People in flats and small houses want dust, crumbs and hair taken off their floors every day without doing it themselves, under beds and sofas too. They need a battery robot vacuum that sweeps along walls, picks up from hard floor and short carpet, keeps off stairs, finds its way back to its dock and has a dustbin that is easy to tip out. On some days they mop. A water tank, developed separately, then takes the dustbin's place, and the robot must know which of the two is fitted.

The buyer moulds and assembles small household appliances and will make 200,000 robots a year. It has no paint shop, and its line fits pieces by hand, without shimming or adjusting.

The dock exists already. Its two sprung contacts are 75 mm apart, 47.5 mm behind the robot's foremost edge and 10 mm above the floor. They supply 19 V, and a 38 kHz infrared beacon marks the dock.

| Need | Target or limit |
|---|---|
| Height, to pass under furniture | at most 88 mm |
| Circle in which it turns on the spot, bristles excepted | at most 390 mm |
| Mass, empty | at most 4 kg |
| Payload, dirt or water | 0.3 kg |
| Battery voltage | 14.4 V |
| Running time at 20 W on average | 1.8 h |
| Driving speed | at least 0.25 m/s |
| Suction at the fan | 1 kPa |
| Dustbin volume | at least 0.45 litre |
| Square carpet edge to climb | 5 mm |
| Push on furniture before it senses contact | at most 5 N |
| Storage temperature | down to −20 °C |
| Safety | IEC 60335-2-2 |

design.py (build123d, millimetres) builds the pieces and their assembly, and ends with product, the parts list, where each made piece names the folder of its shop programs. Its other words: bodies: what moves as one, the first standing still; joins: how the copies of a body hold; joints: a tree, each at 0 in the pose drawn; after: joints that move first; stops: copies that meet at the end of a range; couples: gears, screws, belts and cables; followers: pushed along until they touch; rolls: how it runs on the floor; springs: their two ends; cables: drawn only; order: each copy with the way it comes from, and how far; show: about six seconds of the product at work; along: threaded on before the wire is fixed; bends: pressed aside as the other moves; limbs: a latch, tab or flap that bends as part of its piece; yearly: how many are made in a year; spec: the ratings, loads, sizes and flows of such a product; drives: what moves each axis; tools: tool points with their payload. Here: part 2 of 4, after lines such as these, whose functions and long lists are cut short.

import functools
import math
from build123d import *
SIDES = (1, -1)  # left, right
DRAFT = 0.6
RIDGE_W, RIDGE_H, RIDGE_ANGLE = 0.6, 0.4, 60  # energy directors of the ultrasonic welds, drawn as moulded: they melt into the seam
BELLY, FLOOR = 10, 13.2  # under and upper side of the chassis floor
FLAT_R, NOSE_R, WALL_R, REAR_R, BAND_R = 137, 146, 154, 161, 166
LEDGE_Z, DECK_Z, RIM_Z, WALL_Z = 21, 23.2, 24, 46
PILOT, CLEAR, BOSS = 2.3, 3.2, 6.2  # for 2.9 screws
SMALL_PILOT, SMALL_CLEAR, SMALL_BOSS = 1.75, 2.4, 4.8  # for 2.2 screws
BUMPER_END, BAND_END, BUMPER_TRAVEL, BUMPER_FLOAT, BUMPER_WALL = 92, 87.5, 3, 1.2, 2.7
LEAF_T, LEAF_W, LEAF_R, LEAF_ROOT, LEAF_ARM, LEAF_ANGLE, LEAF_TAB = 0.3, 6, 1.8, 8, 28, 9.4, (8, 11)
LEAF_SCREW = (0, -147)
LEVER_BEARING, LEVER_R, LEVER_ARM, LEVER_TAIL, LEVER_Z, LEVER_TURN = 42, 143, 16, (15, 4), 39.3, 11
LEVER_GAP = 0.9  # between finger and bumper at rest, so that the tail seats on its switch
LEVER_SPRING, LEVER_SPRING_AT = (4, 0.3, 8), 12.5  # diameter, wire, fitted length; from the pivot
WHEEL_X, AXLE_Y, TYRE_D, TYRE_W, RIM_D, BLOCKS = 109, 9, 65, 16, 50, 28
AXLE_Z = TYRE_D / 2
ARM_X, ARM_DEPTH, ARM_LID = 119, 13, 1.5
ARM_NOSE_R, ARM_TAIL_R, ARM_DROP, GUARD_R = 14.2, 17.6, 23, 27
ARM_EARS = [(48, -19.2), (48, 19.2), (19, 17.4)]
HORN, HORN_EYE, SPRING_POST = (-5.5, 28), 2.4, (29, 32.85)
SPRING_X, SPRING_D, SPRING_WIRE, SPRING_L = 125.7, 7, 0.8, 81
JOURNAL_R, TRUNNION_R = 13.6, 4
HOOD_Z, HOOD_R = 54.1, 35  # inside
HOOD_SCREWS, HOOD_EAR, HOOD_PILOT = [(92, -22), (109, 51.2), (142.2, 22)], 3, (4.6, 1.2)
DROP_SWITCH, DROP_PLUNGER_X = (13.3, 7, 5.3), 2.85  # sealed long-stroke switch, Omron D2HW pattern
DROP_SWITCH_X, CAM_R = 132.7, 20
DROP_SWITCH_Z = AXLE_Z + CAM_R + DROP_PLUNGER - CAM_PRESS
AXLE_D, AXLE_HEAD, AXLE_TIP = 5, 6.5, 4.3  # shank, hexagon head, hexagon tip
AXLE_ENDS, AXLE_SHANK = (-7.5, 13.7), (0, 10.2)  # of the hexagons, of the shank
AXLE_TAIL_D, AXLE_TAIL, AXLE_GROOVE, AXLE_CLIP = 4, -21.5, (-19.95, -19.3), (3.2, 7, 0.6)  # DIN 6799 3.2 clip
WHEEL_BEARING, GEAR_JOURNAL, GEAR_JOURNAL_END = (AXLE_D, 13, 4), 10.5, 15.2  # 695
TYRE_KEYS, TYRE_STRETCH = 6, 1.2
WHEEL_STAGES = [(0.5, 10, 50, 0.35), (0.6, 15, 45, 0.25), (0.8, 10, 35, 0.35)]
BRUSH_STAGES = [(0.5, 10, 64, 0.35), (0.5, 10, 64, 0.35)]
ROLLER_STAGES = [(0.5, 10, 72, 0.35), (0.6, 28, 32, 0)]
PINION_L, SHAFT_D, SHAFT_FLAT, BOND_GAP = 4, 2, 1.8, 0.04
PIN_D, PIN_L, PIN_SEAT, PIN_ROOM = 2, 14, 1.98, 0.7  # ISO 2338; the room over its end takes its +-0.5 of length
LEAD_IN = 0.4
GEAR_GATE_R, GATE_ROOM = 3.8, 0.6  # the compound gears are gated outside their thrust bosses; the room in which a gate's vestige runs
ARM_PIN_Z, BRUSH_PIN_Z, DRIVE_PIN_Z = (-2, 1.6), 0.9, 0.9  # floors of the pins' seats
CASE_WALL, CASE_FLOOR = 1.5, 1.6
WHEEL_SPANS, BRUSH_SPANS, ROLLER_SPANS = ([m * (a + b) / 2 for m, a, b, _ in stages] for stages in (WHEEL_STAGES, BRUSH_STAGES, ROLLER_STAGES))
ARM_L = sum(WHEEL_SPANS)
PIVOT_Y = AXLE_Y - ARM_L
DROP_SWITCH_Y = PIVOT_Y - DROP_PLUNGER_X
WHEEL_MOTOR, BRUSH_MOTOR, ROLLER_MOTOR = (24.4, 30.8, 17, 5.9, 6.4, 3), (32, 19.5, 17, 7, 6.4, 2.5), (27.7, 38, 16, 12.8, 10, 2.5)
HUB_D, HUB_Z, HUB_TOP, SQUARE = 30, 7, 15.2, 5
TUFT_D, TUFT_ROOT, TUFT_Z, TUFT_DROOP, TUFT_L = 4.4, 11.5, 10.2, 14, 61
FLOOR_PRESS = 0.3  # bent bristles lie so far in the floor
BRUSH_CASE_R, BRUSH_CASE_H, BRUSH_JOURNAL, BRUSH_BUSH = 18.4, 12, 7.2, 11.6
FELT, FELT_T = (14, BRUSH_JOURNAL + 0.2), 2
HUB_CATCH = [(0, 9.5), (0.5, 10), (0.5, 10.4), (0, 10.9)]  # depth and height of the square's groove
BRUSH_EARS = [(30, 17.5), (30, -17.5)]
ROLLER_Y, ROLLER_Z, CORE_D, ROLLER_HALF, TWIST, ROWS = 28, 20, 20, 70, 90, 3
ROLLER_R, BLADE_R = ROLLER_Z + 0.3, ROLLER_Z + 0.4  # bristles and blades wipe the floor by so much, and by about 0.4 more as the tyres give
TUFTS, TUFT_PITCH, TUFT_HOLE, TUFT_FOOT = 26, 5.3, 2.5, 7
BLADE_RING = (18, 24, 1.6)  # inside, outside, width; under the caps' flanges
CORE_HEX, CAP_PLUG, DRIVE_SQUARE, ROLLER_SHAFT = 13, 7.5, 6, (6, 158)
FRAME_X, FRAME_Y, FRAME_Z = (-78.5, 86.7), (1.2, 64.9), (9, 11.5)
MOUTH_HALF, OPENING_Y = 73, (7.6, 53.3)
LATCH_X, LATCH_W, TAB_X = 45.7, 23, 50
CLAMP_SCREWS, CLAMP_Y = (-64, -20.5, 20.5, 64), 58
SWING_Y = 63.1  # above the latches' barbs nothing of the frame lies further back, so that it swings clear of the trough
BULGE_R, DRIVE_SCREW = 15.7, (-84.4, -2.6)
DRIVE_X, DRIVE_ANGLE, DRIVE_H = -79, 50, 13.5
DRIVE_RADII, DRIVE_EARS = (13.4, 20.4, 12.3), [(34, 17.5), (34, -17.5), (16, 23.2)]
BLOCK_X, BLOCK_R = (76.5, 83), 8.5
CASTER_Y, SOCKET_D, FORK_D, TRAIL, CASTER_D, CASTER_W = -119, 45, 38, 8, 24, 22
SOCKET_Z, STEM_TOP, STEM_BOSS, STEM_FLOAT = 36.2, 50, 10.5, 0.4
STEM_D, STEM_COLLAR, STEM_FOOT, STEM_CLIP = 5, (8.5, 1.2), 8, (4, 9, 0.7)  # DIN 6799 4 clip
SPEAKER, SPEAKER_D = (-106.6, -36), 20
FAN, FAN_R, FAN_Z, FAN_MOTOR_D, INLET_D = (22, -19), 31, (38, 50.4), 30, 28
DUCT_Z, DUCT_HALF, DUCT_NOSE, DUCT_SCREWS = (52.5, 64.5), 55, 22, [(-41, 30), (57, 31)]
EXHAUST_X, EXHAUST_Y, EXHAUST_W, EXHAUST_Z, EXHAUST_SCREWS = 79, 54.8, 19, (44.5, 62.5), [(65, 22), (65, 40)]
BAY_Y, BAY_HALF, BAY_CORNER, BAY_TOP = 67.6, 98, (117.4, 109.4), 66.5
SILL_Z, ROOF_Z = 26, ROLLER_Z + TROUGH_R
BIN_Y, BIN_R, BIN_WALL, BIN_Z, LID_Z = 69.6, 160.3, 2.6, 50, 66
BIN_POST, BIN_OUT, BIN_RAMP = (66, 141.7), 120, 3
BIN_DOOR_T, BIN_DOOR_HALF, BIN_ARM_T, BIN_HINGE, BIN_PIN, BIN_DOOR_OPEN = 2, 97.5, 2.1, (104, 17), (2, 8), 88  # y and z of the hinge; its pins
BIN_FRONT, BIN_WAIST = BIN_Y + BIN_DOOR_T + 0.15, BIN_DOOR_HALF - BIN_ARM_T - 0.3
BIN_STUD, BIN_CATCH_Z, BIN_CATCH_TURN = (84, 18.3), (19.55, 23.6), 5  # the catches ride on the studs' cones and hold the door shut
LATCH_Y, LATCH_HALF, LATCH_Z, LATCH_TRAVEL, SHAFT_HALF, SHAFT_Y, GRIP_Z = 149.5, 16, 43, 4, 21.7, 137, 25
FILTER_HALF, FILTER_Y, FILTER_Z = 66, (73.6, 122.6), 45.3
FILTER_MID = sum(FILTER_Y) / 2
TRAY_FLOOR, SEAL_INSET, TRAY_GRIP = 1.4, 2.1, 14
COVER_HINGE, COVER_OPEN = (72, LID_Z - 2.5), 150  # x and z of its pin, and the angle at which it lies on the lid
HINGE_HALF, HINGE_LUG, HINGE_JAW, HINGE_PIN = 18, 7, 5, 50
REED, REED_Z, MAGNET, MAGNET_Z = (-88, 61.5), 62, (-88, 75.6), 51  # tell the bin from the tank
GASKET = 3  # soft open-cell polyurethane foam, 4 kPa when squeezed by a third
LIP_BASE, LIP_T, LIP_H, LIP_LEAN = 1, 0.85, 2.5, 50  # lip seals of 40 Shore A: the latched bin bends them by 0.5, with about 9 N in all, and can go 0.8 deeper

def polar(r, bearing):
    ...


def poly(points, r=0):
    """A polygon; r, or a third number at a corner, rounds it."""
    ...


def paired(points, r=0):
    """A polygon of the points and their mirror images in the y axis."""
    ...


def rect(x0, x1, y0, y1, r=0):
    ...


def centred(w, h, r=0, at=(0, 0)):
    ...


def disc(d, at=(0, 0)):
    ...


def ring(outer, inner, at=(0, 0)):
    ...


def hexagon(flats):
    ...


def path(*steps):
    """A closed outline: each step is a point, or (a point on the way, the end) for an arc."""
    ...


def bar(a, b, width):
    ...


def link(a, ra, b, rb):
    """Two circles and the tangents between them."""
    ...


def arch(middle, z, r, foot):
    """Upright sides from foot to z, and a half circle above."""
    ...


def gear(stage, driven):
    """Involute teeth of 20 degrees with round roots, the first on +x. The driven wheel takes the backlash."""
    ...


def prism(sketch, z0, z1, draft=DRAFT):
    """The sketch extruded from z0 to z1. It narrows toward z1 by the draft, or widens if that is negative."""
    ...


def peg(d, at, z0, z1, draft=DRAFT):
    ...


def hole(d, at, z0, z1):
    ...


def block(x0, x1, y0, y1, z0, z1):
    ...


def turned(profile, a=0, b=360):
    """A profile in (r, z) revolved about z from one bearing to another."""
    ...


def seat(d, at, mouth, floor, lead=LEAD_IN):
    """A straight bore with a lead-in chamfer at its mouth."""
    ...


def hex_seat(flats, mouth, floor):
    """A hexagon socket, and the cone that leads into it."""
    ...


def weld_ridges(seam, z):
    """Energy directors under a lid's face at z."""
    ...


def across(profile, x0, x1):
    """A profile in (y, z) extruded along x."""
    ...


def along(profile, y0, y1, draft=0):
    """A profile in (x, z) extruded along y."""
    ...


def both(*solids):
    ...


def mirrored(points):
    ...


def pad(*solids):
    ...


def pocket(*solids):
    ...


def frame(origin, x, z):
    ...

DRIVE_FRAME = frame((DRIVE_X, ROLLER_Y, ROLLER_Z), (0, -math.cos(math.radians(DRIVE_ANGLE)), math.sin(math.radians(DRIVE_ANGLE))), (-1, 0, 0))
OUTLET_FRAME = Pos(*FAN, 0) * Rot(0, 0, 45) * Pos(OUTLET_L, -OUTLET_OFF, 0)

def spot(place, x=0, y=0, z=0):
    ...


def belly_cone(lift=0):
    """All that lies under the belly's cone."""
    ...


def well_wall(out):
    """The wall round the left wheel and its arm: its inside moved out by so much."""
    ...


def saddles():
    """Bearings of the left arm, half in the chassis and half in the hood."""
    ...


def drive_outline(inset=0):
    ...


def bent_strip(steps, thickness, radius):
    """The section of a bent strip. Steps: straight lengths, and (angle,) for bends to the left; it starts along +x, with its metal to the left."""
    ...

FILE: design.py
def make_leaf_spring():
    """Its middle lies on y = 0, its arms lean toward -y, and its tab is bent back at z = 0."""
    top = -LEAF_R - 1
    arm = prism(bent_strip([LEAF_ROOT, (-LEAF_ANGLE,), LEAF_ARM], LEAF_T, LEAF_R), top - LEAF_W, top, 0)
    tab = Pos(0, 0, top - 1) * frame((0, 0, 0), (0, 0, 1), (-1, 0, 0)) * prism(bent_strip([2, (90,), LEAF_TAB[1] - LEAF_R], LEAF_T, LEAF_R), -LEAF_TAB[0] / 2, LEAF_TAB[0] / 2, 0)
    with BuildPart() as part:
        pad(*both(arm), tab)
        with Locations((0, LEAF_SCREW[1] + WALL_R + 0.4, 0)):
            Cylinder(CLEAR / 2, 2, mode=Mode.SUBTRACT)
    return part.part


def make_left_bump_lever():
    """Its finger reaches through the front wall and ends short of the bumper. Its spring holds its tail on the switch, and 0.5 at the finger lets the switch go, so no hit can overdrive it."""
    reach, (tail, face) = BAND_R - 0.25 - BUMPER_WALL - LEVER_GAP - LEVER_R, LEVER_TAIL
    with BuildPart() as part:
        with BuildSketch():
            Circle(3.5)
            add(poly([(0, -1.5), (LEVER_ARM - 1.5, -1.5, 1.5), (LEVER_ARM - 1.5, 1.5 - reach), (LEVER_ARM + 1.5, 1.5 - reach), (LEVER_ARM + 1.5, 1.5, 3), (0, 1.5)]))
            add(poly([(0, -1.5), (0, 1.5), (-5, face), (-tail - 1.8, face), (-tail - 1.8, face - 3), (-5.5, face - 3)]))
            with Locations((LEVER_ARM, 1.5 - reach)):
                Circle(1.5)
        extrude(amount=3)
        pad(hole(4.5, (0, 0), 3, 4), hole(3, (0, 0), -7, 0), block(LEVER_SPRING_AT - 1.2, LEVER_SPRING_AT + 1.2, 1, 3, 0.5, 2.5))
    return part.part


def make_lever_spring():
    return coil(*LEVER_SPRING)


def make_right_bump_lever():
    with BuildPart() as part:
        add(make_left_bump_lever())
        mirror(about=Plane.YZ, mode=Mode.REPLACE)
    return part.part


# Drive wheels. Arms and gears lie in the arm's frame.

def arm_outline(inset=0):
    return link((0, 0), ARM_NOSE_R - inset, (ARM_L, 0), ARM_TAIL_R - inset)


def motor_holes(motor, at, z0, z1):
    *_, screws, _, boss, thread = motor
    return [hole(boss + 0.1, at, z0, z1), *(hole(thread + 0.2, (at[0], at[1] + s * screws / 2), z0, z1) for s in SIDES)]


ARM_PINS = [(WHEEL_SPANS[0], 0), (sum(WHEEL_SPANS[:2]), 0)]


def make_left_arm():
    axle, shoulder = (ARM_L, 0), 96.9 - ARM_X
    with BuildPart() as part:
        pad(prism(arm_outline(), 0, ARM_DEPTH), *(peg(SMALL_BOSS, at, 0, ARM_DEPTH) for at in ARM_EARS), prism(disc(2 * GUARD_R, axle) & rect(0, 90, -40, 0), 0, CASE_FLOOR, 0))
        pocket(prism(arm_outline(CASE_WALL), ARM_DEPTH, CASE_FLOOR))
        # Sleeve round the motor, on which the arm swings; horn for the spring; seats of pins and bearing
        pad(peg(2 * ARM_NOSE_R, (0, 0), 0, shoulder), peg(2 * JOURNAL_R, (0, 0), shoulder, shoulder - 3, 0.9),
            prism(link((-2, 13), 5.5, HORN, 3.7) - arm_outline(1) - disc(HORN_EYE, HORN), SPRING_X - ARM_X - 1.5, SPRING_X - ARM_X + 1.5, 0),
            hole(5, ARM_PINS[0], 0, 1.8), peg(5, ARM_PINS[0], 0, -3), peg(5, ARM_PINS[1], 1, 5), peg(WHEEL_BEARING[1] + 3.6, axle, 1, 5))
        pocket(peg(WHEEL_MOTOR[0] + 0.1, (0, 0), 0, shoulder - 4, -0.9), *motor_holes(WHEEL_MOTOR, (0, 0), -1, 3),
               *(seat(PIN_SEAT, at, mouth, z, 0.3) for at, mouth, z in zip(ARM_PINS, (1.8, 5), ARM_PIN_Z)), seat(WHEEL_BEARING[1] - 0.08, axle, 0, WHEEL_BEARING[2]), hole(WHEEL_BEARING[1] - 2, axle, 0, 6),
               *(peg(SMALL_PILOT, at, ARM_DEPTH, 1.5) for at in ARM_EARS))
        pocket(prism(ring(2 * GEAR_GATE_R + 2.4, 5, ARM_PINS[0]), 1.8 - GATE_ROOM, CASE_FLOOR, 0))  # groove for the first gear's gate
    return part.part


def make_left_arm_lid():
    """Its cam holds the drop switch pressed until the wheel hangs 16 mm out, so that sills and rugs don't stop the robot."""
    axle, top = (ARM_L, 0), ARM_DEPTH + ARM_LID
    cam = path(polar(12, 160), polar(CAM_R, 170), (polar(CAM_R, 180), polar(CAM_R, 191)), polar(CAM_R - 1.9, 203), polar(CAM_R - 2.4, 208), polar(12, 216))
    with BuildPart() as part:
        with BuildSketch(Plane.XY.offset(ARM_DEPTH)):
            add([arm_outline(0.15), cam])
            with Locations(*ARM_EARS):
                Circle(SMALL_BOSS / 2 - 0.1)
        extrude(amount=ARM_LID)
        # Lip that keeps the grease in, trunnion, bosses of pin and output gear
        pad(prism(arm_outline(CASE_WALL + 0.1) - arm_outline(CASE_WALL + 1.1), ARM_DEPTH - 1, ARM_DEPTH, 0), hole(12, (0, 0), top, top + 0.6), hole(2 * TRUNNION_R, (0, 0), top, top + 3.4),
            peg(5, ARM_PINS[0], ARM_DEPTH, 8.5), hole(5, ARM_PINS[1], top, ARM_PIN_Z[1] + PIN_L + PIN_ROOM + 1), hole(GEAR_JOURNAL + 3, axle, top, top + 2.2))
        pocket(hole(5, (0, 0), ARM_DEPTH, top + 2), seat(GEAR_JOURNAL + 0.25, axle, ARM_DEPTH, GEAR_JOURNAL_END + GATE_ROOM),
               *(seat(PIN_D + 0.05, at, mouth, z + PIN_L + PIN_ROOM, 0.3) for at, mouth, z in zip(ARM_PINS, (8.5, ARM_DEPTH), ARM_PIN_Z)), *(hole(SMALL_CLEAR, at, 12, top) for at in ARM_EARS))
    return part.part


def make_right_arm():
    with BuildPart() as part:
        add(make_left_arm())
        mirror(about=Plane.XZ, mode=Mode.REPLACE)
    return part.part


def make_right_arm_lid():
    with BuildPart() as part:
        add(make_left_arm_lid())
        mirror(about=Plane.XZ, mode=Mode.REPLACE)
    return part.part


def hood_room(out):
    """The inside of the left hood, moved out by so much."""
    box = prism(well_wall(0.2 + out) & rect(0, 200, -100, 30.5 + out), AXLE_Z, HOOD_Z + out)
    vault = across(disc(2 * (HOOD_R + out), (AXLE_Y, AXLE_Z)), 90, 125) & prism(rect(96.6 - out, 118.6 + out, -40, 60), AXLE_Z, 75)
    return [box, prism(well_wall(0.2 + out), AXLE_Z, AXLE_Z + 1.5 + out), vault]


def switch_window(top):
    """Under the drop switch: the plunger passes here, and the hooks are formed through it."""
    return prism(centred(3, DROP_SWITCH[0] + 0.2, at=(DROP_SWITCH_X, DROP_SWITCH_Y)), HOOD_Z - 1, top, 0)


def make_left_hood():
    """Sits on the pilots of its three bosses and closes the wheel well and the arm's bearings; carries the spring's post and, between two snap hooks, the drop switch."""
    roof, (front, rear), switch = HOOD_Z + 1.8, SPRING_POST, (DROP_SWITCH_X, DROP_SWITCH_Y)
    end, top = DROP_SWITCH[0] / 2 + 0.1, DROP_SWITCH_Z + DROP_SWITCH[1] + 0.05
    hook = [(end, roof - 1), (end + 1.4, roof - 1), (end + 1.3, top + 2), (end + 0.2, top + 2), (end - 0.5, top + 0.6), (end - 0.5, top), (end, top)]
    with BuildPart() as part:
        pad(*hood_room(1.8), *(hole(7.4, at, AXLE_Z, AXLE_Z + HOOD_EAR) for at in HOOD_SCREWS), prism(rect(135, 137.4, PIVOT_Y - 11, PIVOT_Y + 8), AXLE_Z, roof))
        pad(across(poly([(front - 0.1, roof - 1), (31.5, roof - 1), (31.5, AXLE_Z), (rear - 0.35, AXLE_Z), (rear, 62.5), (35.3, 63), (35.3, 65), (front + 0.05, 65)]), SPRING_X - 1.5, SPRING_X + 1.5),
            *(across(poly([(DROP_SWITCH_Y + s * y, z) for y, z in hook]), DROP_SWITCH_X - 1.5, DROP_SWITCH_X + 1.5) for s in SIDES))
        pocket(*hood_room(0), *saddles(), block(SPRING_X - 2.4, SPRING_X + 2.4, -53, -28, HOOD_Z - 1, roof + 1), switch_window(roof),
               prism(centred(DROP_SWITCH[2] + 0.2, 2 * end, at=switch), DROP_SWITCH_Z, roof + 1, 0), *(hole(CLEAR, at, AXLE_Z, AXLE_Z + HOOD_EAR) for at in HOOD_SCREWS),
               *(peg(HOOD_PILOT[0] + 0.05, at, AXLE_Z, AXLE_Z + HOOD_PILOT[1] + 0.1, 8) for at in HOOD_SCREWS))
    return part.part


def make_right_hood():
    with BuildPart() as part:
        add(make_left_hood())
        mirror(about=Plane.YZ, mode=Mode.REPLACE)
        # The speaker sits on it and sounds through the wheel well
        pad(prism(ring(SPEAKER_D + 2.8, SPEAKER_D + 0.1, SPEAKER), HOOD_Z + 1, HOOD_Z + 4, 0))
        pocket(hole(SPEAKER_D - 4, SPEAKER, HOOD_Z - 1, HOOD_Z + 3))
    return part.part


def compound_gear(big, big_z, small, small_z, thrust=0):
    """A driven wheel and the next stage's pinion in one, running on a pin; thrust is a boss on the wheel's upper face."""
    with BuildPart() as part:
        with BuildSketch(Plane.XY.offset(big_z[0])):
            add(gear(big, True))
        extrude(amount=big_z[1] - big_z[0])
        with BuildSketch(Plane.XY.offset(small_z[0])):
            add(gear(small, False))
        extrude(amount=small_z[1] - small_z[0])
        if thrust:
            pad(hole(5, (0, 0), big_z[1], big_z[1] + thrust))
        outer, web = big[0] * (big[2] - 3.2) - 3.6, big_z[1] if big_z[0] < small_z[0] else big_z[0]
        pocket(prism(ring(outer, small[0] * (small[1] + 3) + 1), web, (big_z[0] + big_z[1] + web) / 3, 0), hole(PIN_D + 0.1, (0, 0), 0, 15))
        if (core := small[0] * (small[1] - 2.5) - 3.6) > 9:
            pocket(prism(ring(core, 5.4), *small_z, 1))
    return part.part


def make_first_wheel_gear():
    return compound_gear(WHEEL_STAGES[0], (1.9, 4.9), WHEEL_STAGES[1], (4.9, 8.4))


def make_second_wheel_gear():
    return compound_gear(WHEEL_STAGES[1], (5.1, 8.1), WHEEL_STAGES[2], (8.1, 12.9))


def make_axle_gear():
    low, high, end = 8.4, 12.7, GEAR_JOURNAL_END
    with BuildPart() as part:
        with BuildSketch(Plane.XY.offset(low)):
            add(gear(WHEEL_STAGES[2], True))
        extrude(amount=high - low)
        pad(hole(GEAR_JOURNAL, (0, 0), high, end), peg(AXLE_D + 2, (0, 0), low, WHEEL_BEARING[2]))
        pocket(prism(ring(21, GEAR_JOURNAL + 1.5), high, 10.8, 0), seat(AXLE_D - 0.05, (0, 0), AXLE_SHANK[1], 0), *hex_seat(AXLE_HEAD - 0.04, end, AXLE_SHANK[1]))
    return part.part


def axle_profile(shank=AXLE_D):
    """Over the corners of its hexagons, with a lead-in at each step."""
    (low, high), (neck, shoulder), tail, tip, head = AXLE_ENDS, AXLE_SHANK, AXLE_TAIL_D / 2, AXLE_TIP / math.sqrt(3), AXLE_HEAD / math.sqrt(3)
    return [(0, AXLE_TAIL), (tail - LEAD_IN, AXLE_TAIL), (tail, AXLE_TAIL + LEAD_IN), (tail, low), (tip, low + 1), (tip, neck), (shank / 2, neck + LEAD_IN), (shank / 2, shoulder),
            (head - 0.7, shoulder), (head, shoulder + 0.7), (head, high), (0, high)]


def make_axle():
    with BuildPart() as part:
        with BuildSketch(Plane.XZ):
            Polygon(*axle_profile(), align=None)
        revolve(axis=Axis.Z)
        pocket(*(prism(disc(12) - hexagon(flats - 0.01), *span, 0) for flats, span in ((AXLE_HEAD, (AXLE_SHANK[1], AXLE_ENDS[1])), (AXLE_TIP, (AXLE_ENDS[0], AXLE_SHANK[0])))),
               prism(ring(AXLE_D, AXLE_CLIP[0]), *AXLE_GROOVE, 0))
    return part.part


WHEEL_IN, WHEEL_OUT = WHEEL_X - ARM_X - TYRE_W / 2, WHEEL_X - ARM_X + TYRE_W / 2


def tyre_keys(play=0):
    """On the rim, in grooves of the tyre."""
    return [Rot(0, 0, 360 * k / TYRE_KEYS) * prism(rect(RIM_D / 2 - 1, RIM_D / 2 + 1.2 + play, -1.2 - play, 1.2 + play), WHEEL_IN, WHEEL_OUT) for k in range(TYRE_KEYS)]


def make_wheel_hub():
    r, a, b = RIM_D / 2, WHEEL_IN, WHEEL_OUT
    nose = turned([(0, a), (r + 2, a), (r + 2, b - 5), (r - 1.2, b - 0.2), (0, b - 0.2)])  # rim and keys lead into the tyre
    with BuildPart() as part:
        pad(turned([(0, a - 1.2), (r + 1.5, a - 1.2), (r + 1.5, a), (r + 0.1, a), (r - 0.1, b - 1.6), (r - 1.1, b), (r - 2.4, b),
                    (r - 2.6, a + 1.4, 1), (5, a + 1.4, 1), (4.8, -0.8), (3.5, -0.8), (3.5, 0), (0, 0)]))
        pad(*(Rot(0, 0, 60 * k) * prism(rect(4, r - 1, -0.7, 0.7), a, b - 3) for k in range(6)), *(key & nose for key in tyre_keys()))
        pocket(*hex_seat(AXLE_TIP - 0.05, 0, AXLE_ENDS[0] - 0.3), peg(AXLE_TAIL_D + 0.2, (0, 0), AXLE_ENDS[0], a - 2, -DRAFT))
    return part.part


def make_tyre():
    """Two rows of blocks, half a pitch apart, on either side of a middle rib."""
    r, step, mid = TYRE_D / 2, 360 / BLOCKS, (WHEEL_IN + WHEEL_OUT) / 2
    tread = path(*(p for k in range(BLOCKS) for a in [k * step] for p in (polar(r - 2, a - 0.33 * step), polar(r, a - 0.27 * step), (polar(r, a), polar(r, a + 0.27 * step)), polar(r - 2, a + 0.33 * step))))
    with BuildPart() as part:
        pad(Rot(0, 0, 90) * prism(tread, WHEEL_IN, mid - 1, 0), hole(TYRE_D, (0, 0), mid - 1, mid + 1), Rot(0, 0, 90 + step / 2) * prism(tread, mid + 1, WHEEL_OUT, 0))
        with Locations((0, 0, mid)):
            Cylinder((RIM_D - TYRE_STRETCH) / 2, TYRE_W, mode=Mode.SUBTRACT)
        pocket(*tyre_keys(0.1))
    return part.part


def shaft_section(play=0):
    """The motors' shafts end in a flat, on +x."""
    return disc(SHAFT_D + play) & rect(-2, SHAFT_FLAT - SHAFT_D / 2 + play / 2, -2, 2)


def make_pinion():
    """Slips onto the shaft's flat, which drives it; retaining compound holds it there."""
    with BuildPart() as part:
        with BuildSketch():
            add(gear(WHEEL_STAGES[0], False))
            add(shaft_section(BOND_GAP), mode=Mode.SUBTRACT)
        extrude(amount=PINION_L)
    return part.part


def coil(d, wire, length):
    with BuildPart() as part:
        with BuildSketch():
            Circle(d / 2)
            Circle(d / 2 - wire, mode=Mode.SUBTRACT)
        extrude(amount=length)
    return part.part


def make_wheel_spring():
    """The coil, and a loop at each end: one through the arm's horn, one round the hood's post."""
    r = (SPRING_D - SPRING_WIRE) / 2
    with BuildPart() as part:
        add(Pos(0, 0, 2 * r - 1) * coil(SPRING_D, SPRING_WIRE, SPRING_L - 4 * r + 2))
        for end, way in ((0, 1), (SPRING_L, -1)):
            with BuildSketch(Plane.XZ):
                with Locations((0, end + way * r)):
                    Circle(SPRING_D / 2)
                    Circle(SPRING_D / 2 - SPRING_WIRE, mode=Mode.SUBTRACT)
            extrude(amount=SPRING_WIRE / 2, both=True)
        Box(10, 10, SPRING_L, align=(Align.CENTER, Align.CENTER, Align.MIN), mode=Mode.INTERSECT)
    return part.part


# Side brushes. Case and gears lie in the brush's frame.

def brush_outline(inset=0):
    return disc(2 * (BRUSH_CASE_R - inset)) + disc(2 * (BRUSH_CASE_R - inset), (BRUSH_SPANS[1], 0))


def make_brush_case():
    pin = (BRUSH_SPANS[1], 0)
    with BuildPart() as part:
        pad(prism(brush_outline(), BRUSH_CASE_H, 0), *(peg(6.6, at, BRUSH_CASE_H, 0) for at in BRUSH_EARS))
        pocket(prism(brush_outline(CASE_WALL), BRUSH_CASE_H, CASE_FLOOR))
        pad(peg(BRUSH_BUSH, (0, 0), 2.4, HUB_TOP + FELT_T - DECK_Z), hole(5, pin, 1, 2.4))
        pocket(peg(BRUSH_JOURNAL + 0.1, (0, 0), 2.5, -8), seat(PIN_SEAT, pin, 2.4, BRUSH_PIN_Z, 0.3), *(peg(CLEAR + 0.25, at, 0, BRUSH_CASE_H) for at in BRUSH_EARS))
    return part.part


def make_brush_lid():
    """Carries the motor, and holds the upper end of the gear's pin."""
    pin, top = (BRUSH_SPANS[1], 0), BRUSH_CASE_H + 2
    with BuildPart() as part:
        with BuildSketch(Plane.XY.offset(BRUSH_CASE_H)):
            add(brush_outline())
            with Locations(*BRUSH_EARS):
                Circle(3.3)
        extrude(amount=2)
        pad(prism(brush_outline(CASE_WALL + 0.1) - brush_outline(CASE_WALL + 1.2), BRUSH_CASE_H - 1.2, BRUSH_CASE_H, 0), hole(5, pin, 10.1, BRUSH_CASE_H),
            hole(4.4, pin, top, BRUSH_PIN_Z + PIN_L + PIN_ROOM + 1))
        pocket(*motor_holes(BRUSH_MOTOR, (0, 0), 11, top), seat(PIN_D + 0.05, pin, 10.1, BRUSH_PIN_Z + PIN_L + PIN_ROOM, 0.3), *(hole(CLEAR, at, 11, top) for at in BRUSH_EARS))
    return part.part


def make_brush_gear():
    return compound_gear(BRUSH_STAGES[0], (7, 10), BRUSH_STAGES[1], (2.5, 7))


def make_brush_shaft():
    """The output gear, its journal and the grooved square that the brush snaps onto."""
    shoulder, tip = HUB_TOP - DECK_Z, HUB_Z + 1.4 - DECK_Z
    groove = along(poly([(SQUARE / 2 - depth, z - DECK_Z) for depth, z in HUB_CATCH]), -SQUARE, SQUARE)
    with BuildPart() as part:
        with BuildSketch(Plane.XY.offset(2.5)):
            add(gear(BRUSH_STAGES[1], True))
        extrude(amount=4)
        pad(peg(BRUSH_JOURNAL, (0, 0), 2.5, shoulder), prism(centred(SQUARE, SQUARE, 0.6), shoulder, tip))
        pocket(prism(ring(26.5, 9), 6.5, 4.5, 0), peg(4, (0, 0), 6.5, shoulder + 1.5), hole(2.4, (0, 0), tip, shoulder), *(Rot(0, 0, 90 * k) * groove for k in range(4)))
    return part.part


def tuft_frame(k):
    return Rot(0, 0, 120 * k) * Pos(TUFT_ROOT, 0, TUFT_Z) * Rot(0, TUFT_DROOP, 0)


def make_brush_hub():
    """Two fingers in its socket snap into the square's groove; it pulls off at about 25 N."""
    r, half, foot_z = HUB_D / 2, SQUARE / 2 + 0.05, HUB_Z + 2.4
    barb = along(poly([(half + 0.3, HUB_CATCH[0][1]), *((half - depth, z) for depth, z in HUB_CATCH), (half + 0.3, HUB_CATCH[-1][1])]), -1.4, 1.4)
    with BuildPart() as part:
        pad(turned([(0, foot_z), (6, foot_z), (6.3, HUB_Z), (10.5, HUB_Z, 3), (r - 0.1, HUB_Z + 2.2, 1.2), (r, HUB_TOP), (r - 1.6, HUB_TOP), (r - 1.7, HUB_Z + 3.6), (10, HUB_Z + 2),
                    (8, HUB_Z + 2), (7.8, HUB_Z + 4.2), (6.2, HUB_Z + 4.2), (6.1, HUB_TOP), (0, HUB_TOP)]))
        lug = across(centred(9, 7, 2.2, (0, TUFT_Z - 1)), TUFT_ROOT - 1.8, 17.5)
        pad(*(Rot(0, 0, 120 * k) * lug for k in range(3)))
        bed = tuft_frame(0) * across(Rot(0, 0, 180) * arch(0, 0, TUFT_D / 2 + 0.02, -9), -2, 9) & block(TUFT_ROOT - 0.6, 30, -5, 5, 0, 20)  # open on the hidden side
        pocket(prism(centred(2 * half, 2 * half, 0.3), HUB_TOP, 0, 0), *(Rot(0, 0, 120 * k) * bed for k in range(3)))
        pocket(*both(prism(rect(2, 4.5, -2.3, 2.3) - rect(1, 3.55, -1.4, 1.4), HUB_Z, HUB_TOP - 1.2, 0)))
        pad(*both(barb))
    return part.part


def make_tuft():
    """A bundle of nylon bristles in a ferrule, along x, as the floor bends it: straight, its tip would lie about 5 lower. Drawn as ten strands."""
    droop = math.radians(TUFT_DROOP)
    lift = (TUFT_L * math.sin(droop) - TUFT_Z - FLOOR_PRESS) / math.cos(droop) + 0.9
    on = lambda t, root, tip: (6 + t * (TUFT_L - 6), root + t * (tip - root) + lift * t * t)
    strands = [poly([(6, y * 0.8 - 0.45), (TUFT_L, y * 1.7 - 0.65), (TUFT_L, y * 1.7 + 0.65), (6, y * 0.8 + 0.45)]) for y in range(-2, 3)]
    layers = path(on(0, -1.5, -0.9), (on(0.5, -1.5, -0.9), on(1, -1.5, -0.9)), on(1, 0, 0.1), (on(0.5, 0, 0.1), on(0.1, 0, 0.1)), (on(0.5, 0, 0.5), on(1, 0, 0.5)),
                  on(1, 1.5, 1.5), (on(0.5, 1.5, 1.5), on(0, 1.5, 1.5)))
    with BuildPart() as part:
        pad(prism(strands[0] + strands[1:], -2, 10, 0) & along(layers, -6, 6), across(disc(TUFT_D), 0, 6.5))
    return part.part


def make_felt_washer():
    """Keeps hair out of the bush."""
    with BuildPart() as part:
        with BuildSketch():
            Circle(FELT[0] / 2)
            Circle(FELT[1] / 2, mode=Mode.SUBTRACT)
        extrude(amount=FELT_T)
    return part.part


# Roller. Its pieces lie along z, about their middle.

def tuft_frames():
    """Three V rows; z points out along each tuft, from the roller's axis."""
    places = [(k - (TUFTS - 1) / 2) * TUFT_PITCH for k in range(TUFTS)]
    return [Pos(0, 0, z) * Rot(0, 0, 360 * row / ROWS + TWIST * abs(z) / ROLLER_HALF) * Rot(0, 90, 0) for row in range(ROWS) for z in places]


def blade_rings(outside):
    return [prism(ring(outside, BLADE_RING[0]), s * ROLLER_HALF, s * (ROLLER_HALF - BLADE_RING[2]), 0) for s in SIDES]


def make_roller_core(drilled=True):
    """Its ends are stepped for the blades' rings, and it is drilled for the tufts."""
    with BuildPart() as part:
        Cylinder(CORE_D / 2, 2 * ROLLER_HALF)
        pocket(*(prism(hexagon(CORE_HEX), s * ROLLER_HALF, 1.5 * s) for s in SIDES), hole(ROLLER_SHAFT[0] + 0.1, (0, 0), -2, 2), *blade_rings(CORE_D + 1))
        if drilled:
            pocket(*(place * hole(TUFT_HOLE, (0, 0), 5, CORE_D) for place in tuft_frames()))
    return part.part


def vee(section):
    """The section swept from the middle to both ends, twisting as it goes."""
    half = Solid.extrude_linear_with_rotation(section, (0, 0, 0), (0, 0, ROLLER_HALF), TWIST)
    return [half, half.mirror(Plane.XY)]


def blade_section(sunk=0):
    """Along +x, on a raised foot, which lies on the core or is sunk into it by so much."""
    r = CORE_D / 2
    return path(polar(r - sunk, 108), (polar(r - sunk, 90), polar(r - sunk, 72)), polar(r + 1, 72), (r + 1.6, -0.9), (BLADE_R, -0.5), (BLADE_R, 0.5), (r + 1.6, 0.9), polar(r + 1, 108))


def make_roller_blade():
    """Three V blades, tied by a ring at each end: one piece, moulded over the core."""
    with BuildPart() as part:
        pad(*(Rot(0, 0, 360 * (k + 0.5) / ROWS) * half for k in range(ROWS) for half in vee(blade_section())))
        pad(*blade_rings(BLADE_RING[1]))
    return part.part


def make_roller_tuft():
    """Nylon bristles, folded round a staple that bites into the hole's wall; drawn as a cone."""
    root = TUFT_HOLE / 2 + 0.02
    with BuildPart() as part:
        with BuildSketch(Plane.XZ):
            Polygon((0, TUFT_FOOT), (root, TUFT_FOOT), (root, CORE_D / 2 + 0.2), (2.4, ROLLER_R), (0, ROLLER_R), align=None)
        revolve(axis=Axis.Z)
    return part.part


def roller_cap():
    """Flange against hair, and the hexagon that goes into the core; z = 0 on the core's end."""
    nose = peg(CORE_HEX - 0.8, (0, 0), -CAP_PLUG, 0, -35)
    return [turned([(0, 0), (13, 0), (13, 1.2), (11, 2.4), (0, 2.4)]), prism(hexagon(CORE_HEX + 0.06), 0, -CAP_PLUG) & nose]


def shaft_seat(top):
    """Coring, lead-in and the seat that grips the shaft."""
    return [peg(9.4, (0, 0), -CAP_PLUG, 0), peg(ROLLER_SHAFT[0] + 0.6, (0, 0), 0, 2.2, 6), hole(ROLLER_SHAFT[0] - 0.05, (0, 0), 0, top)]

def make_drive_cap():
    shoulder = -DRIVE_X - 0.3 - ROLLER_HALF
    with BuildPart() as part:
        pad(*roller_cap(), peg(10, (0, 0), 2, shoulder), prism(centred(DRIVE_SQUARE, DRIVE_SQUARE, 0.8), shoulder, shoulder + 5, 6))
        pocket(*shaft_seat(shoulder - 2), peg(2.4, (0, 0), shoulder - 2, shoulder + 3))
    return part.part


def make_idle_cap():
    with BuildPart() as part:
        pad(*roller_cap(), peg(8.2, (0, 0), 2, BLOCK_X[0] - ROLLER_HALF))
        pocket(*shaft_seat(8))
    return part.part


def make_bearing_block():
    """Holds the idle end's bearing between trough and frame."""
    with BuildPart() as part:
        pad(prism(arch(0, 0, BLOCK_R, -BLOCK_R), 0, BLOCK_X[1] - BLOCK_X[0]))
        pocket(seat(12.9, (0, 0), 0, 5), hole(10.6, (0, 0), 0, 7))
    return part.part


def make_roller_frame():
    (x0, x1), (y0, y1), (z0, z1) = FRAME_X, FRAME_Y, FRAME_Z
    latch = poly([(59.2, z1 - 1), (60.5, z1 - 1), (60.7, 22), (SWING_Y - 0.9, 22), (63.4, 14), (63.5, 7.3), (BAY_Y - 0.3, 7.3), (BAY_Y - 0.3, 8.7), (y1, 8.7), (y1, 14),
                  (SWING_Y + 0.5, 23.4, 1), (59.4, 23.4, 1)])
    rib = poly([(62.6, 7.3), (64, 7.3), (64, 14), (62.9, 21), (62.4, 21)])
    barb = poly([(y1 - 0.7, 13.6), (y1 + 1, 13.6), (y1 + 1, 14.2), (y1 - 0.7, 17.4)])
    tab = poly([(y0, z1), (y0 + 1.6, z1), (y0 + 1.5, 15.6), (y0, 15.6), (y0 - 1, 14.2), (y0 - 1, 13.6), (y0 - 0.1, 13.6)])
    with BuildPart() as part:
        with BuildSketch(Plane.XY.offset(z0)):
            add(rect(x0, x1, y0, y1, 1))
        extrude(amount=z1 - z0)
        chamfer(part.edges().group_by(Axis.Z)[0], 0.7)
        pocket(block(-MOUTH_HALF, MOUTH_HALF, *OPENING_Y, 0, 20), block(0, 77.5, 49.3, OPENING_Y[1], 0, 20),
               *both(block(LATCH_X - LATCH_W / 2 - 1.7, LATCH_X + LATCH_W / 2 + 1.7, 60.5, 70, 0, 20)))
        # Two latches at the rear, with two ribs each; two tabs at the front
        pad(*both(*(across(rib, 0, x1) & prism(centred(0.8, 30, at=(LATCH_X + s * 8.5, y1)), 7, 24, -DRAFT) for s in SIDES)))
        pad(*both(across(latch, 0, x1) & prism(centred(LATCH_W, 30, at=(LATCH_X, y1)), 7, 24), across(barb, LATCH_X - 5, LATCH_X + 5), across(tab, 0, x1) & prism(centred(12, 10, at=(TAB_X, y0)), z1, 16)))
        with Locations(*(Location((x, CLAMP_Y, z0), (180, 0, 0)) for x in CLAMP_SCREWS)):
            CounterBoreHole(SMALL_CLEAR / 2, 2.3, 1.4, 4)
    return part.part


def make_strip_clamp():
    """Clamps the bristle strip, and is the ramp to the bin's mouth."""
    top, foot_z = SILL_Z - 0.1, FRAME_Z[1] + 1
    under = poly([(53, FRAME_Z[1]), (62, FRAME_Z[1]), (62, top - 1), (57, top - 1), (53, 17)])
    with BuildPart() as part:
        pad(across(poly([(49.6, foot_z), (52.8, foot_z), (52.9, 15), (57.8, top - 2), (SWING_Y, top - 2), (SWING_Y, top), (56.6, top, 2), (49.6, foot_z + 1)]), -MOUTH_HALF, MOUTH_HALF))
        pad(*(peg(SMALL_BOSS, (x, CLAMP_Y), FRAME_Z[1], top, -DRAFT) & across(under, x - 4, x + 4) for x in CLAMP_SCREWS))
        pocket(*(peg(SMALL_PILOT, (x, CLAMP_Y), FRAME_Z[1], 22) for x in CLAMP_SCREWS))
    return part.part


def make_bristle_strip():
    """Nylon bristles in a backing, leaning toward the roller and lying on the floor; drawn as 75 strands."""
    z = FRAME_Z[1]
    strand = poly([(50.2, 8.6), (50.2, 10), (39.3, 0.8 - FLOOR_PRESS), (39.9, -FLOOR_PRESS)])
    with BuildPart() as part:
        pad(across(poly([(49.5, 8.4), (53.1, 8.4), (53.1, z), (55, z), (55, z + 1), (49.5, z + 1)]), -MOUTH_HALF + 0.2, MOUTH_HALF - 0.2), block(0, 77.2, 49.5, 53.1, 8.4, z))
        pad(*(across(strand, x, x + 1.5) & block(-80, 80, 0, 60, -1, 12 if x < 71 else 8.9) for x in (-72.7 + 2 * k for k in range(75))))
    return part.part


# Roller drive, in its own frame

DRIVE_PIN, DRIVE_MOTOR = (ROLLER_SPANS[1], 0), (sum(ROLLER_SPANS), 0)


def drive_lug():
    """The lug that a screw draws down from under the belly, and its pilot hole, both in the drive's frame."""
    x, y = DRIVE_SCREW
    lug = Plane.YZ.location * prism(rect(y - 3, y + 3, 15, 30), DRIVE_X, x - 3)
    return [DRIVE_FRAME.inverse() * s for s in (lug, hole(PILOT, DRIVE_SCREW, 14, 24))]


def make_drive_case():
    lug, pilot = drive_lug()
    with BuildPart() as part:
        pad(prism(drive_outline(), 0, DRIVE_H), lug, *(prism(link((x, y), 2.6, (x - 2, y * 0.7), 4), 0, 2, 0) for x, y in DRIVE_EARS))
        pocket(prism(drive_outline(CASE_WALL), DRIVE_H, CASE_FLOOR))
        pad(peg(25, (0, 0), 1, 5.8), peg(5, DRIVE_PIN, 1, 5.9))
        # The seat of the 6801 bearing is 0.1 tight, so that it grips over the whole scatter of the moulding
        pocket(seat(20.9, (0, 0), 0, 5), hole(18.6, (0, 0), 0, 6), seat(PIN_SEAT, DRIVE_PIN, 5.9, DRIVE_PIN_Z, 0.3), *motor_holes(ROLLER_MOTOR, DRIVE_MOTOR, 0, 2),
               pilot, *(hole(SMALL_CLEAR, at, 0, 2) for at in DRIVE_EARS))
    return part.part


def make_drive_lid():
    top = DRIVE_H + 1.5
    with BuildPart() as part:
        with BuildSketch(Plane.XY.offset(DRIVE_H)):
            add(drive_outline(0.15))
            add([link((x, y), 2.5, (x - 2, y * 0.7), 4) for x, y in DRIVE_EARS])
        extrude(amount=1.5)
        pad(*(peg(SMALL_BOSS - 0.1, at, DRIVE_H, 2) for at in DRIVE_EARS))
        pocket(seat(PIN_D + 0.05, DRIVE_PIN, DRIVE_H, top, 0.3), *(peg(SMALL_PILOT, at, 2, DRIVE_H) for at in DRIVE_EARS))
    return part.part


def make_roller_gear():
    return compound_gear(ROLLER_STAGES[0], (10.2, 12.8), ROLLER_STAGES[1], (6, 10.2), thrust=0.45)


def make_socket_gear():
    """The output gear; its square socket takes the roller."""
    with BuildPart() as part:
        with BuildSketch(Plane.XY.offset(6.1)):
            add(gear(ROLLER_STAGES[1], True))
        extrude(amount=3.8)
        pad(hole(14.4, (0, 0), 5, 6.1), turned([(0, 0), (6.02 - LEAD_IN, 0), (6.02, LEAD_IN), (6.02, 5), (0, 5)]))
        pocket(prism(centred(DRIVE_SQUARE + 0.3, DRIVE_SQUARE + 0.3, 0.5), 0, 5.6, 0), hole(12, (0, 0), 7.6, 10))
    return part.part


# Caster, about its swivel

CASTER_Z = CASTER_D / 2
FORK_TOP = SOCKET_Z - STEM_COLLAR[1]


def make_caster_fork():
    r, half = FORK_D / 2, CASTER_W / 2 + 0.4
    dome = lambda w: turned(path((0, 5.5 + w), (5, 5.5 + w), ((14.5 - w / 2, 8 + w * 0.9), (r - 0.15 - w, 16)), (r - w, 27.2 + w), (0, 27.2 + w)))
    nest = lambda w: poly([(-half - w, 25), (-half - w, -5.2 - w, 4 + w), (half + w, -5.2 - w, 4 + w), (half + w, 25)])
    slot = path((TRAIL - 1.3, 5), (TRAIL + 1.3, 5), (TRAIL + 1.3, CASTER_Z - 0.75), ((TRAIL, CASTER_Z + 1.5), (TRAIL - 1.3, CASTER_Z - 0.75)))
    with BuildPart() as part:
        pad(dome(0))
        pocket(dome(2) - prism(nest(2.1), 0, 30) - block(-r, r, TRAIL - 3.5, r, 0, CASTER_Z + 3.3))  # cored from above
        gussets = [prism(bar((0, 0), end, 1.5), 26, FORK_TOP) & peg(28, (0, 0), 26, FORK_TOP - 0.5, 47) for end in ((13, 0), (-13, 0), (0, 13))]
        pad(peg(STEM_BOSS, (0, 0), 26, FORK_TOP), *gussets)
        pocket(prism(nest(0.1), 4, 25), across(slot, -15.3, 15.3), seat(STEM_D - 0.06, (0, 0), FORK_TOP, FORK_TOP - STEM_FOOT - 0.3))
    return part.part


def make_caster_roller():
    r, h = CASTER_D / 2, CASTER_W / 2
    with BuildPart() as part:
        pad(turned(path((1.6, 0), (1.72, -h), (3.1, -h), (3.3, -1), (8.3, -1), (8.5, 0.8 - h), (r - 2.2, 0.8 - h), ((r, 0), (r - 2.2, h - 0.8)), (8.5, h - 0.8), (8.3, 1), (3.3, 1), (3.1, h), (1.72, h))))
    return part.part


STEM_GROOVE = (STEM_TOP + STEM_FLOAT, STEM_TOP + STEM_FLOAT + STEM_CLIP[2] + 0.05)
STEM_END = STEM_TOP + 3


def make_caster_stem():
    """Knurled into the fork, and greased in the chassis; the groove takes its clip."""
    r, c, (g0, g1), low, top = STEM_D / 2, STEM_COLLAR[0] / 2, STEM_GROOVE, FORK_TOP - STEM_FOOT, STEM_END
    with BuildPart() as part:
        with BuildSketch(Plane.XZ):
            Polygon((0, low), (r - 0.4, low), (r, low + 0.4), (r, FORK_TOP), (c, FORK_TOP), (c, SOCKET_Z), (r, SOCKET_Z), (r, g0), (STEM_CLIP[0] / 2, g0), (STEM_CLIP[0] / 2, g1), (r, g1),
                    (r, top - 0.4), (r - 0.4, top), (0, top), align=None)
        revolve(axis=Axis.Z)
    return part.part


# Air way

def duct_outline(inset=0):
    """From the bin's port to a round nose over the fan."""
    r, y = DUCT_NOSE - inset, BAY_Y - 1 + 2 * bool(inset)
    corners = [(s * (DUCT_HALF - inset * 1.2), y) for s in SIDES]
    turn = lambda c, s: math.atan2(c[1] - FAN[1], c[0] - FAN[0]) - s * math.acos(r / math.dist(c, FAN))
    on = lambda t: (FAN[0] + r * math.cos(t), FAN[1] + r * math.sin(t))
    return path(corners[1], corners[0], on(turn(corners[0], 1)), (on(-math.pi / 2), on(turn(corners[1], -1))))


def duct_room():
    (z0, z1), nose = DUCT_Z, FAN[1] - DUCT_NOSE
    return prism(duct_outline(2), z0, z1, 0) & across(poly([(BAY_Y + 2, z0 + 1.4), (BAY_Y + 2, z1 - 1.4), (nose, z1 - 2.5), (nose, z0 + 2.5)]), -70, 70)


def make_suction_duct():
    z0, z1 = DUCT_Z
    with BuildPart() as part:
        pad(prism(duct_outline(), z0, z1), along(rect(-DUCT_HALF - 2, DUCT_HALF + 2, 50, LID_Z + 0.3), BAY_Y - 2, BAY_Y),
            *(prism(link((x, y), 3.4, (x * 0.8, y + 2), 5), z0, z0 + 2, 0) for x, y in DUCT_SCREWS))
        pocket(duct_room(), hole(INLET_D, FAN, z0, z0 + 4), *(hole(CLEAR, at, z0, z0 + 2) for at in DUCT_SCREWS))
    return part.part


def exhaust_outline(inset=0, past=0):
    """From the fan's outlet, round the left wheel, to the vent."""
    h = EXHAUST_W / 2 - inset
    a, b = (spot(OUTLET_FRAME, -past, s * h)[:2] for s in (-1, 1))
    bend = lambda p, x, r: (x, p[1] + x - p[0], r)
    way = poly([a, bend(a, EXHAUST_X + h, 10 - inset), (EXHAUST_X + h, EXHAUST_Y - h, 4 + inset), (125, EXHAUST_Y - h, 20), (165, 39 + inset), (165, 79 - inset), (118, EXHAUST_Y + h, 20),
                (EXHAUST_X - h, EXHAUST_Y + h, 22 - inset), bend(b, EXHAUST_X - h, 2 + inset), b])
    return way & disc(2 * (157.8 + past))


def make_exhaust_duct():
    z0, z1 = EXHAUST_Z
    with BuildPart() as part:
        pad(prism(exhaust_outline(), z1, z0))
        pocket(prism(exhaust_outline(1.6, 1), z1, z0 + 1.6))
    return part.part


def make_exhaust_lid():
    z = EXHAUST_Z[1]
    with BuildPart() as part:
        with BuildSketch(Plane.XY.offset(z)):
            add(exhaust_outline())
            add([link((x, y), 3.4, (x + 8, y), 4.5) for x, y in EXHAUST_SCREWS])
            with Locations(*EXHAUST_SCREWS):
                Circle(CLEAR / 2, mode=Mode.SUBTRACT)
        extrude(amount=1.6)
        pad(prism(exhaust_outline(1.7, -2) - exhaust_outline(2.8, -3.1), z - 1.2, z, 0))  # tongue that locates it for welding
        pad(*weld_ridges(exhaust_outline(0.5, -0.5) - exhaust_outline(0.5 + RIDGE_W, 1), z))
    return part.part


def outlet_section(out=0):
    return rect(-EXHAUST_W / 2 - out, EXHAUST_W / 2 + out, EXHAUST_Z[0] - out, EXHAUST_Z[1] + 1.6 + out)


def make_duct_sleeve():
    with BuildPart() as part:
        with BuildSketch():
            add(outlet_section(1.4))
            fillet(vertices(), 1.5)
            add(outlet_section(-0.2), mode=Mode.SUBTRACT)
        extrude(amount=4, both=True)
    return part.part


def make_fan_mount():
    r = FAN_MOTOR_D / 2
    with BuildPart() as part:
        with BuildSketch(Plane.XZ):
            Polygon((8, 0), (r + 2.1, 0), (r + 2.6, 0.6), (r + 2.8, 15), (r + 0.5, 15), (r - 0.4, 14), (r - 0.4, 3), (8, 3), align=None)
        revolve(axis=Axis.Z)
    return part.part


def foam(outline, opening=None, thickness=GASKET):
    with BuildPart() as part:
        with BuildSketch():
            add(outline)
            if opening:
                add(opening, mode=Mode.SUBTRACT)
        extrude(amount=thickness)
    return part.part


MOUTH_GASKET, PORT_GASKET = (2 * MOUTH_HALF + 9, ROOF_Z - SILL_Z + 11), (2 * DUCT_HALF + 4, 15.4)
FAN_GASKET = (40, INLET_D)
WELL_SIZE = (2 * FILTER_HALF, FILTER_Y[1] - FILTER_Y[0])
FILTER_SEAL = [(WELL_SIZE[0] + 2 * out, WELL_SIZE[1] + 2 * out, 3 + out) for out in (GASKET - SEAL_INSET, -SEAL_INSET)]
TRAY_INSET = SEAL_INSET + 1.3
# The mesh lies loose under the foam; foam and pleated filter are a push fit, so that no air passes between them and the tray's wall
MESH_FILTER, FILTER = ((WELL_SIZE[0] - 2 * (TRAY_INSET - over), WELL_SIZE[1] - 2 * (TRAY_INSET - over), 1) for over in (-0.1, 0.4))
MESH_T, FOAM_T, PLEATS_T = 0.5, 3, 7


def lip_cone(size, depth):
    """The outer face of a seal's lip, or at depth 1 its inner face."""
    lean = math.radians(LIP_LEAN)
    foot = 1.9 - LIP_T / math.cos(lean) * (1 - depth)
    rim = lambda inset, z: Pos(0, 0, z) * centred(size[0] - 2 * inset, size[1] - 2 * inset, 6.5 - inset).outer_wire()
    return Solid.make_loft([rim(foot, 0), rim(foot + LIP_H * math.tan(lean), LIP_H)], True)


def lip_seal(size):
    """A flat base, and a thin lip that leans inward from it."""
    with BuildPart() as part:
        with BuildSketch():
            RectangleRounded(*size, 6.5)
        extrude(amount=LIP_BASE)
        pad(lip_cone(size, 0))
        pocket(lip_cone(size, 1))
    return part.part


def make_mouth_gasket():
    return lip_seal(MOUTH_GASKET)


def make_port_gasket():
    return lip_seal(PORT_GASKET)


def make_fan_gasket():
    return foam(*map(disc, FAN_GASKET))


def make_foam_filter():
    return foam(centred(*FILTER), thickness=FOAM_T)


def make_filter_seal():
    """One round the tray and one round the cover's lip; they press on the wall of the well."""
    return foam(*(centred(*size) for size in FILTER_SEAL))


# Dustbin

def bin_upper(inset=0):
    side = BAY_HALF - 1.1 * inset
    return paired([(side - 1, BIN_Y - 3), (side + 18.6, 109), (side + 18.6, 170)]) & disc(2 * (BIN_R - inset))


def bin_lower(inset=0):
    """Its front is waisted for the door's arms."""
    back = BIN_HINGE[0] + 3.8
    return paired([(BIN_WAIST - inset, BIN_Y - 3), (BIN_WAIST - inset, back + inset / 2), (98.8 - inset, back + 1.6 * inset), (99 - inset, 116.3 + inset / 2),
                   (110 - inset, 123.8 + inset / 2), (110 - inset, 170)]) & disc(2 * (BIN_R - inset))


def bin_grip(out=0):
    """The finger's recess under the latch."""
    return paired([(29 + out / 1.5, 134 - out, 3 + out), (45 + out, 168)])


def latch_shaft(inset=0):
    return poly([(inset - SHAFT_HALF, 170), (inset - SHAFT_HALF, SHAFT_Y + inset, 4 - inset), (SHAFT_HALF - inset, SHAFT_Y + inset, 4 - inset), (SHAFT_HALF - inset, 170)]) & disc(2 * (BIN_R - max(inset, 0.6)))


def latch_window(z0, z1):
    return prism(rect(-LATCH_HALF - 0.4, LATCH_HALF + 0.4, 155, 165), z0, z1)


def bin_mouth():
    return along(rect(2 - MOUTH_HALF, MOUTH_HALF - 2, SILL_Z + 0.3, ROOF_Z - 0.3, 2), BIN_Y - 1, BIN_Y + 4, 1)


def bin_front(y, top):
    """All that lies before y, in (y, z); under the door's hinge the face is an arc about it."""
    hy, hz = BIN_HINGE
    on = lambda a: (hy - (hy - y) * math.cos(math.radians(a)), hz - (hy - y) * math.sin(math.radians(a)))
    return path((40, top), (y, top), (y, hz), (on(8), on(16)), (40, on(16)[1]))


def make_bin():
    """Open at the front, where its door closes it."""
    step, w, posts, pin_end = RIM_Z + 0.15, BIN_WALL, mirrored([BIN_POST]), BIN_DOOR_HALF - BIN_PIN[1]
    ramp = Pos(BAY_HALF - 1, BIN_Y - 3) * Rot(0, 0, -24.8) * along(poly([(-BIN_RAMP, step), (1, step), (1, step + BIN_RAMP + 1)]), 0, 60)
    with BuildPart() as part:
        pad(prism(bin_lower(), step, BELLY), prism(bin_upper(), step, BIN_Z, -DRAFT))
        pocket(across(bin_front(BIN_FRONT, LID_Z), -120, 120), *both(ramp))  # ramps lead it onto the chassis's ledges
        rooms = [prism(bin_lower(w), step + w, BELLY + w) - belly_cone(w * 1.1), prism(bin_upper(w), step + w, BIN_Z + 1, -DRAFT)]
        pocket(*rooms)
        pad(prism(bin_grip(w) & disc(2 * BIN_R - 2), BELLY + 1, GRIP_Z + w), prism(latch_shaft(), GRIP_Z + 1, BIN_Z), *(peg(7.4, at, 15, BIN_Z) for at in posts))
        pocket(belly_cone(), prism(bin_grip(), 8, GRIP_Z), prism(latch_shaft(1.9), BIN_Z, GRIP_Z + w), latch_window(BIN_Z + 1, LATCH_Z - LATCH_TRAVEL), *(hole(3.5, at, 23, BIN_Z) for at in posts))
        # Bosses of the door's knurled pins, and the studs that its catches snap over
        boss = across(arch(*BIN_HINGE, 2.6, BELLY + 2), 80, BIN_WAIST - 1) & prism(rect(pin_end - 1.8, 100, BIN_HINGE[0] - 2.6, BIN_HINGE[0] + 2.6), BELLY + 2, 22)
        pad(*both(boss, Plane.YZ.location * peg(4, BIN_STUD, BIN_WAIST - 0.3, BIN_WAIST + 1, 45)))
        pocket(*both(Plane.YZ.location * seat(BIN_PIN[0] - 0.01, BIN_HINGE, BIN_WAIST, pin_end - PIN_ROOM, 0.3)))
        # Guides of the latch and the seat of its spring
        pad(*both(*(prism(rect(17.2, 20.5, LATCH_Y + s * 2 - 0.85, LATCH_Y + s * 2 + 0.85), GRIP_Z + 1, BIN_Z) for s in SIDES)), prism(ring(12.6, 9, (0, LATCH_Y)), GRIP_Z + 1, GRIP_Z + w + 3, 0))
    return part.part


def bin_door_side():
    """What lies outside the inner face of the door's left arm, which leans by the draft."""
    return along(rect(BIN_DOOR_HALF - BIN_ARM_T, 150, 0, 30), BIN_Y + 1, BIN_HINGE[0] + 6, 0.55)


def make_bin_door():
    """The bin's whole front, with the mouth. A finger in the mouth pulls its two catches over their studs with about 8 N; it swings under the floor, and the dirt is tipped out.
    In the robot the bay's walls stand behind the catches."""
    (y, z), back = BIN_HINGE, BIN_Y + BIN_DOOR_T
    arm = poly([(BIN_Y + 1, BELLY), (back + 2, BELLY), (y + 0.4, z - 3.3), (y - 1.2, z + 3.1), (y - 12, 16.6), (BIN_Y + 1, 16.6)]) + disc(6.8, BIN_HINGE)
    catch = poly([(BIN_Y + 1, BIN_CATCH_Z[0]), (BIN_STUD[0] + 2.5, BIN_CATCH_Z[0], 1), (BIN_STUD[0] + 2.5, BIN_CATCH_Z[1], 1), (BIN_Y + 1, BIN_CATCH_Z[1])])
    with BuildPart() as part:
        pad(across(bin_front(back, BIN_Z - 0.15) & rect(BIN_Y, 80, BELLY, BIN_Z), -BIN_DOOR_HALF, BIN_DOOR_HALF))
        pad(*both(*(across(profile, 90, BIN_DOOR_HALF) & bin_door_side() for profile in (arm, catch))))
        pocket(bin_mouth(), *both(across(disc(BIN_PIN[0] + 0.2, BIN_HINGE), 90, 100)))
    return part.part


def filter_well(out=0):
    return rect(-FILTER_HALF - out, FILTER_HALF + out, FILTER_Y[0] - out, FILTER_Y[1] + out, max(3 + out, 0.5))


def filter_cover_outline(out=0):
    """With a finger tab at one end and the hinge's ear at the other."""
    return filter_well(1.3 + out) + rect(-FILTER_HALF - 7 - out, COVER_HINGE[0] - 2.2 + out, FILTER_MID - HINGE_HALF - out, FILTER_MID + HINGE_HALF + out, 0.5)


def hinge_recess(out=0):
    """The open cover lies on its far edge."""
    edge = COVER_HINGE[0] + (LID_Z - COVER_HINGE[1]) * math.tan(math.radians(COVER_OPEN / 2)) + 0.1
    return rect(FILTER_HALF + 2.2 - out, edge + out, FILTER_Y[0] - 1.7 - out, FILTER_Y[1] + 1.7 + out)


def lid_port():
    return along(rect(3 - DUCT_HALF, DUCT_HALF - 3, 56, 61.2, 1), BIN_Y - 1, FILTER_Y[0] + 1, 1)


FINGER_NOTCH, FINGER_NOTCH_Z, HINGE_FLOOR = (-FILTER_HALF - 10, FILTER_MID), LID_Z - 4.2, LID_Z - 6.5


def bin_seam(inset):
    """All that lies within the weld, which runs along the middle of the bin's rim and round the latch's shaft."""
    shaft = 1 - inset
    return bin_upper(1 + inset) - rect(shaft - SHAFT_HALF, SHAFT_HALF - shaft, SHAFT_Y + shaft, 170, 4 - shaft)


def make_bin_lid():
    """Welded onto the bin by ultrasound. The filter tray comes out of its well for washing."""
    ledge, posts, (x, z) = FILTER_Z - TRAY_FLOOR, mirrored([BIN_POST]), COVER_HINGE
    jaws = rect(x - 2.55, x + 2.55, HINGE_FLOOR - 1, z + 2) - rect(x - 1.2, x + 1.2, HINGE_FLOOR, LID_Z) - disc(3.05, COVER_HINGE)
    with BuildPart() as part:
        pad(prism(bin_upper(-0.27), BIN_Z, LID_Z))
        pocket(block(-120, 120, 60, BIN_Y, 0, 70), prism(bin_upper(2.3) & rect(-130, 130, BIN_Y + 2.3, 170), BIN_Z, LID_Z - 2.4))
        pad(prism(filter_well(2), LID_Z - 1, ledge - 1.8), prism(filter_cover_outline(1.6) & rect(-90, 90, BIN_Y + 1, 170), LID_Z - 1, LID_Z - 3, 0), prism(latch_shaft(), BIN_Z, LID_Z - 1, -DRAFT),
            block(-FILTER_HALF + 2, FILTER_HALF - 2, BIN_Y + 1, FILTER_Y[0], BIN_Z, LID_Z - 1),
            *(peg(4.8, at, LID_Z - 1, BIN_Z) for at in posts), *(hole(3.3, at, BIN_Z - 3, BIN_Z) for at in posts),
            peg(8.8, MAGNET, LID_Z - 1, MAGNET_Z), peg(15.6, FINGER_NOTCH, LID_Z - 1, FINGER_NOTCH_Z - 1.8), prism(hinge_recess(1.8), LID_Z - 1, HINGE_FLOOR - 1.8))
        pocket(prism(filter_well(0.1), LID_Z, ledge), prism(filter_well(-2), ledge, 40, 0), prism(filter_cover_outline(0.2) + Pos(0.7, 0) * filter_well(1.5), LID_Z - 1.6, LID_Z, 0), lid_port(),
               prism(latch_shaft(1.7), BIN_Z, LID_Z - 2), latch_window(BIN_Z - 1, LID_Z - 2), block(-11.4, 11.4, LATCH_Y + 0.85, 157.2, 60, 70),
               peg(12, FINGER_NOTCH, LID_Z, FINGER_NOTCH_Z), prism(hinge_recess(), LID_Z, HINGE_FLOOR), hole(6.1, MAGNET, MAGNET_Z, MAGNET_Z + 3), peg(4.8, MAGNET, MAGNET_Z, LID_Z - 2.4))
        pad(*(along(jaws, FILTER_MID + s * (HINGE_HALF + 0.3), FILTER_MID + s * (HINGE_HALF + 0.3 + HINGE_JAW)) for s in SIDES))  # the hinge's pin snaps in here
        pad(*(along(rect(x - 1, x + 1, HINGE_FLOOR - 1, z + 2), FILTER_MID + s * (HINGE_PIN / 2 + 0.3), FILTER_MID + s * (HINGE_PIN / 2 + 2)) for s in SIDES))  # ribs at its ends
        pad(*weld_ridges(bin_seam(-RIDGE_W / 2) - bin_seam(RIDGE_W / 2) - rect(-130, 130, 0, BIN_FRONT + 0.5), BIN_Z))
    return part.part


def tray_window(top, out=0):
    """Under a lip of the tray: the mould's core passes here."""
    return block(44, FILTER_HALF - TRAY_INSET + out, FILTER_MID - TRAY_GRIP, FILTER_MID + TRAY_GRIP, FILTER_Z - TRAY_FLOOR, top)
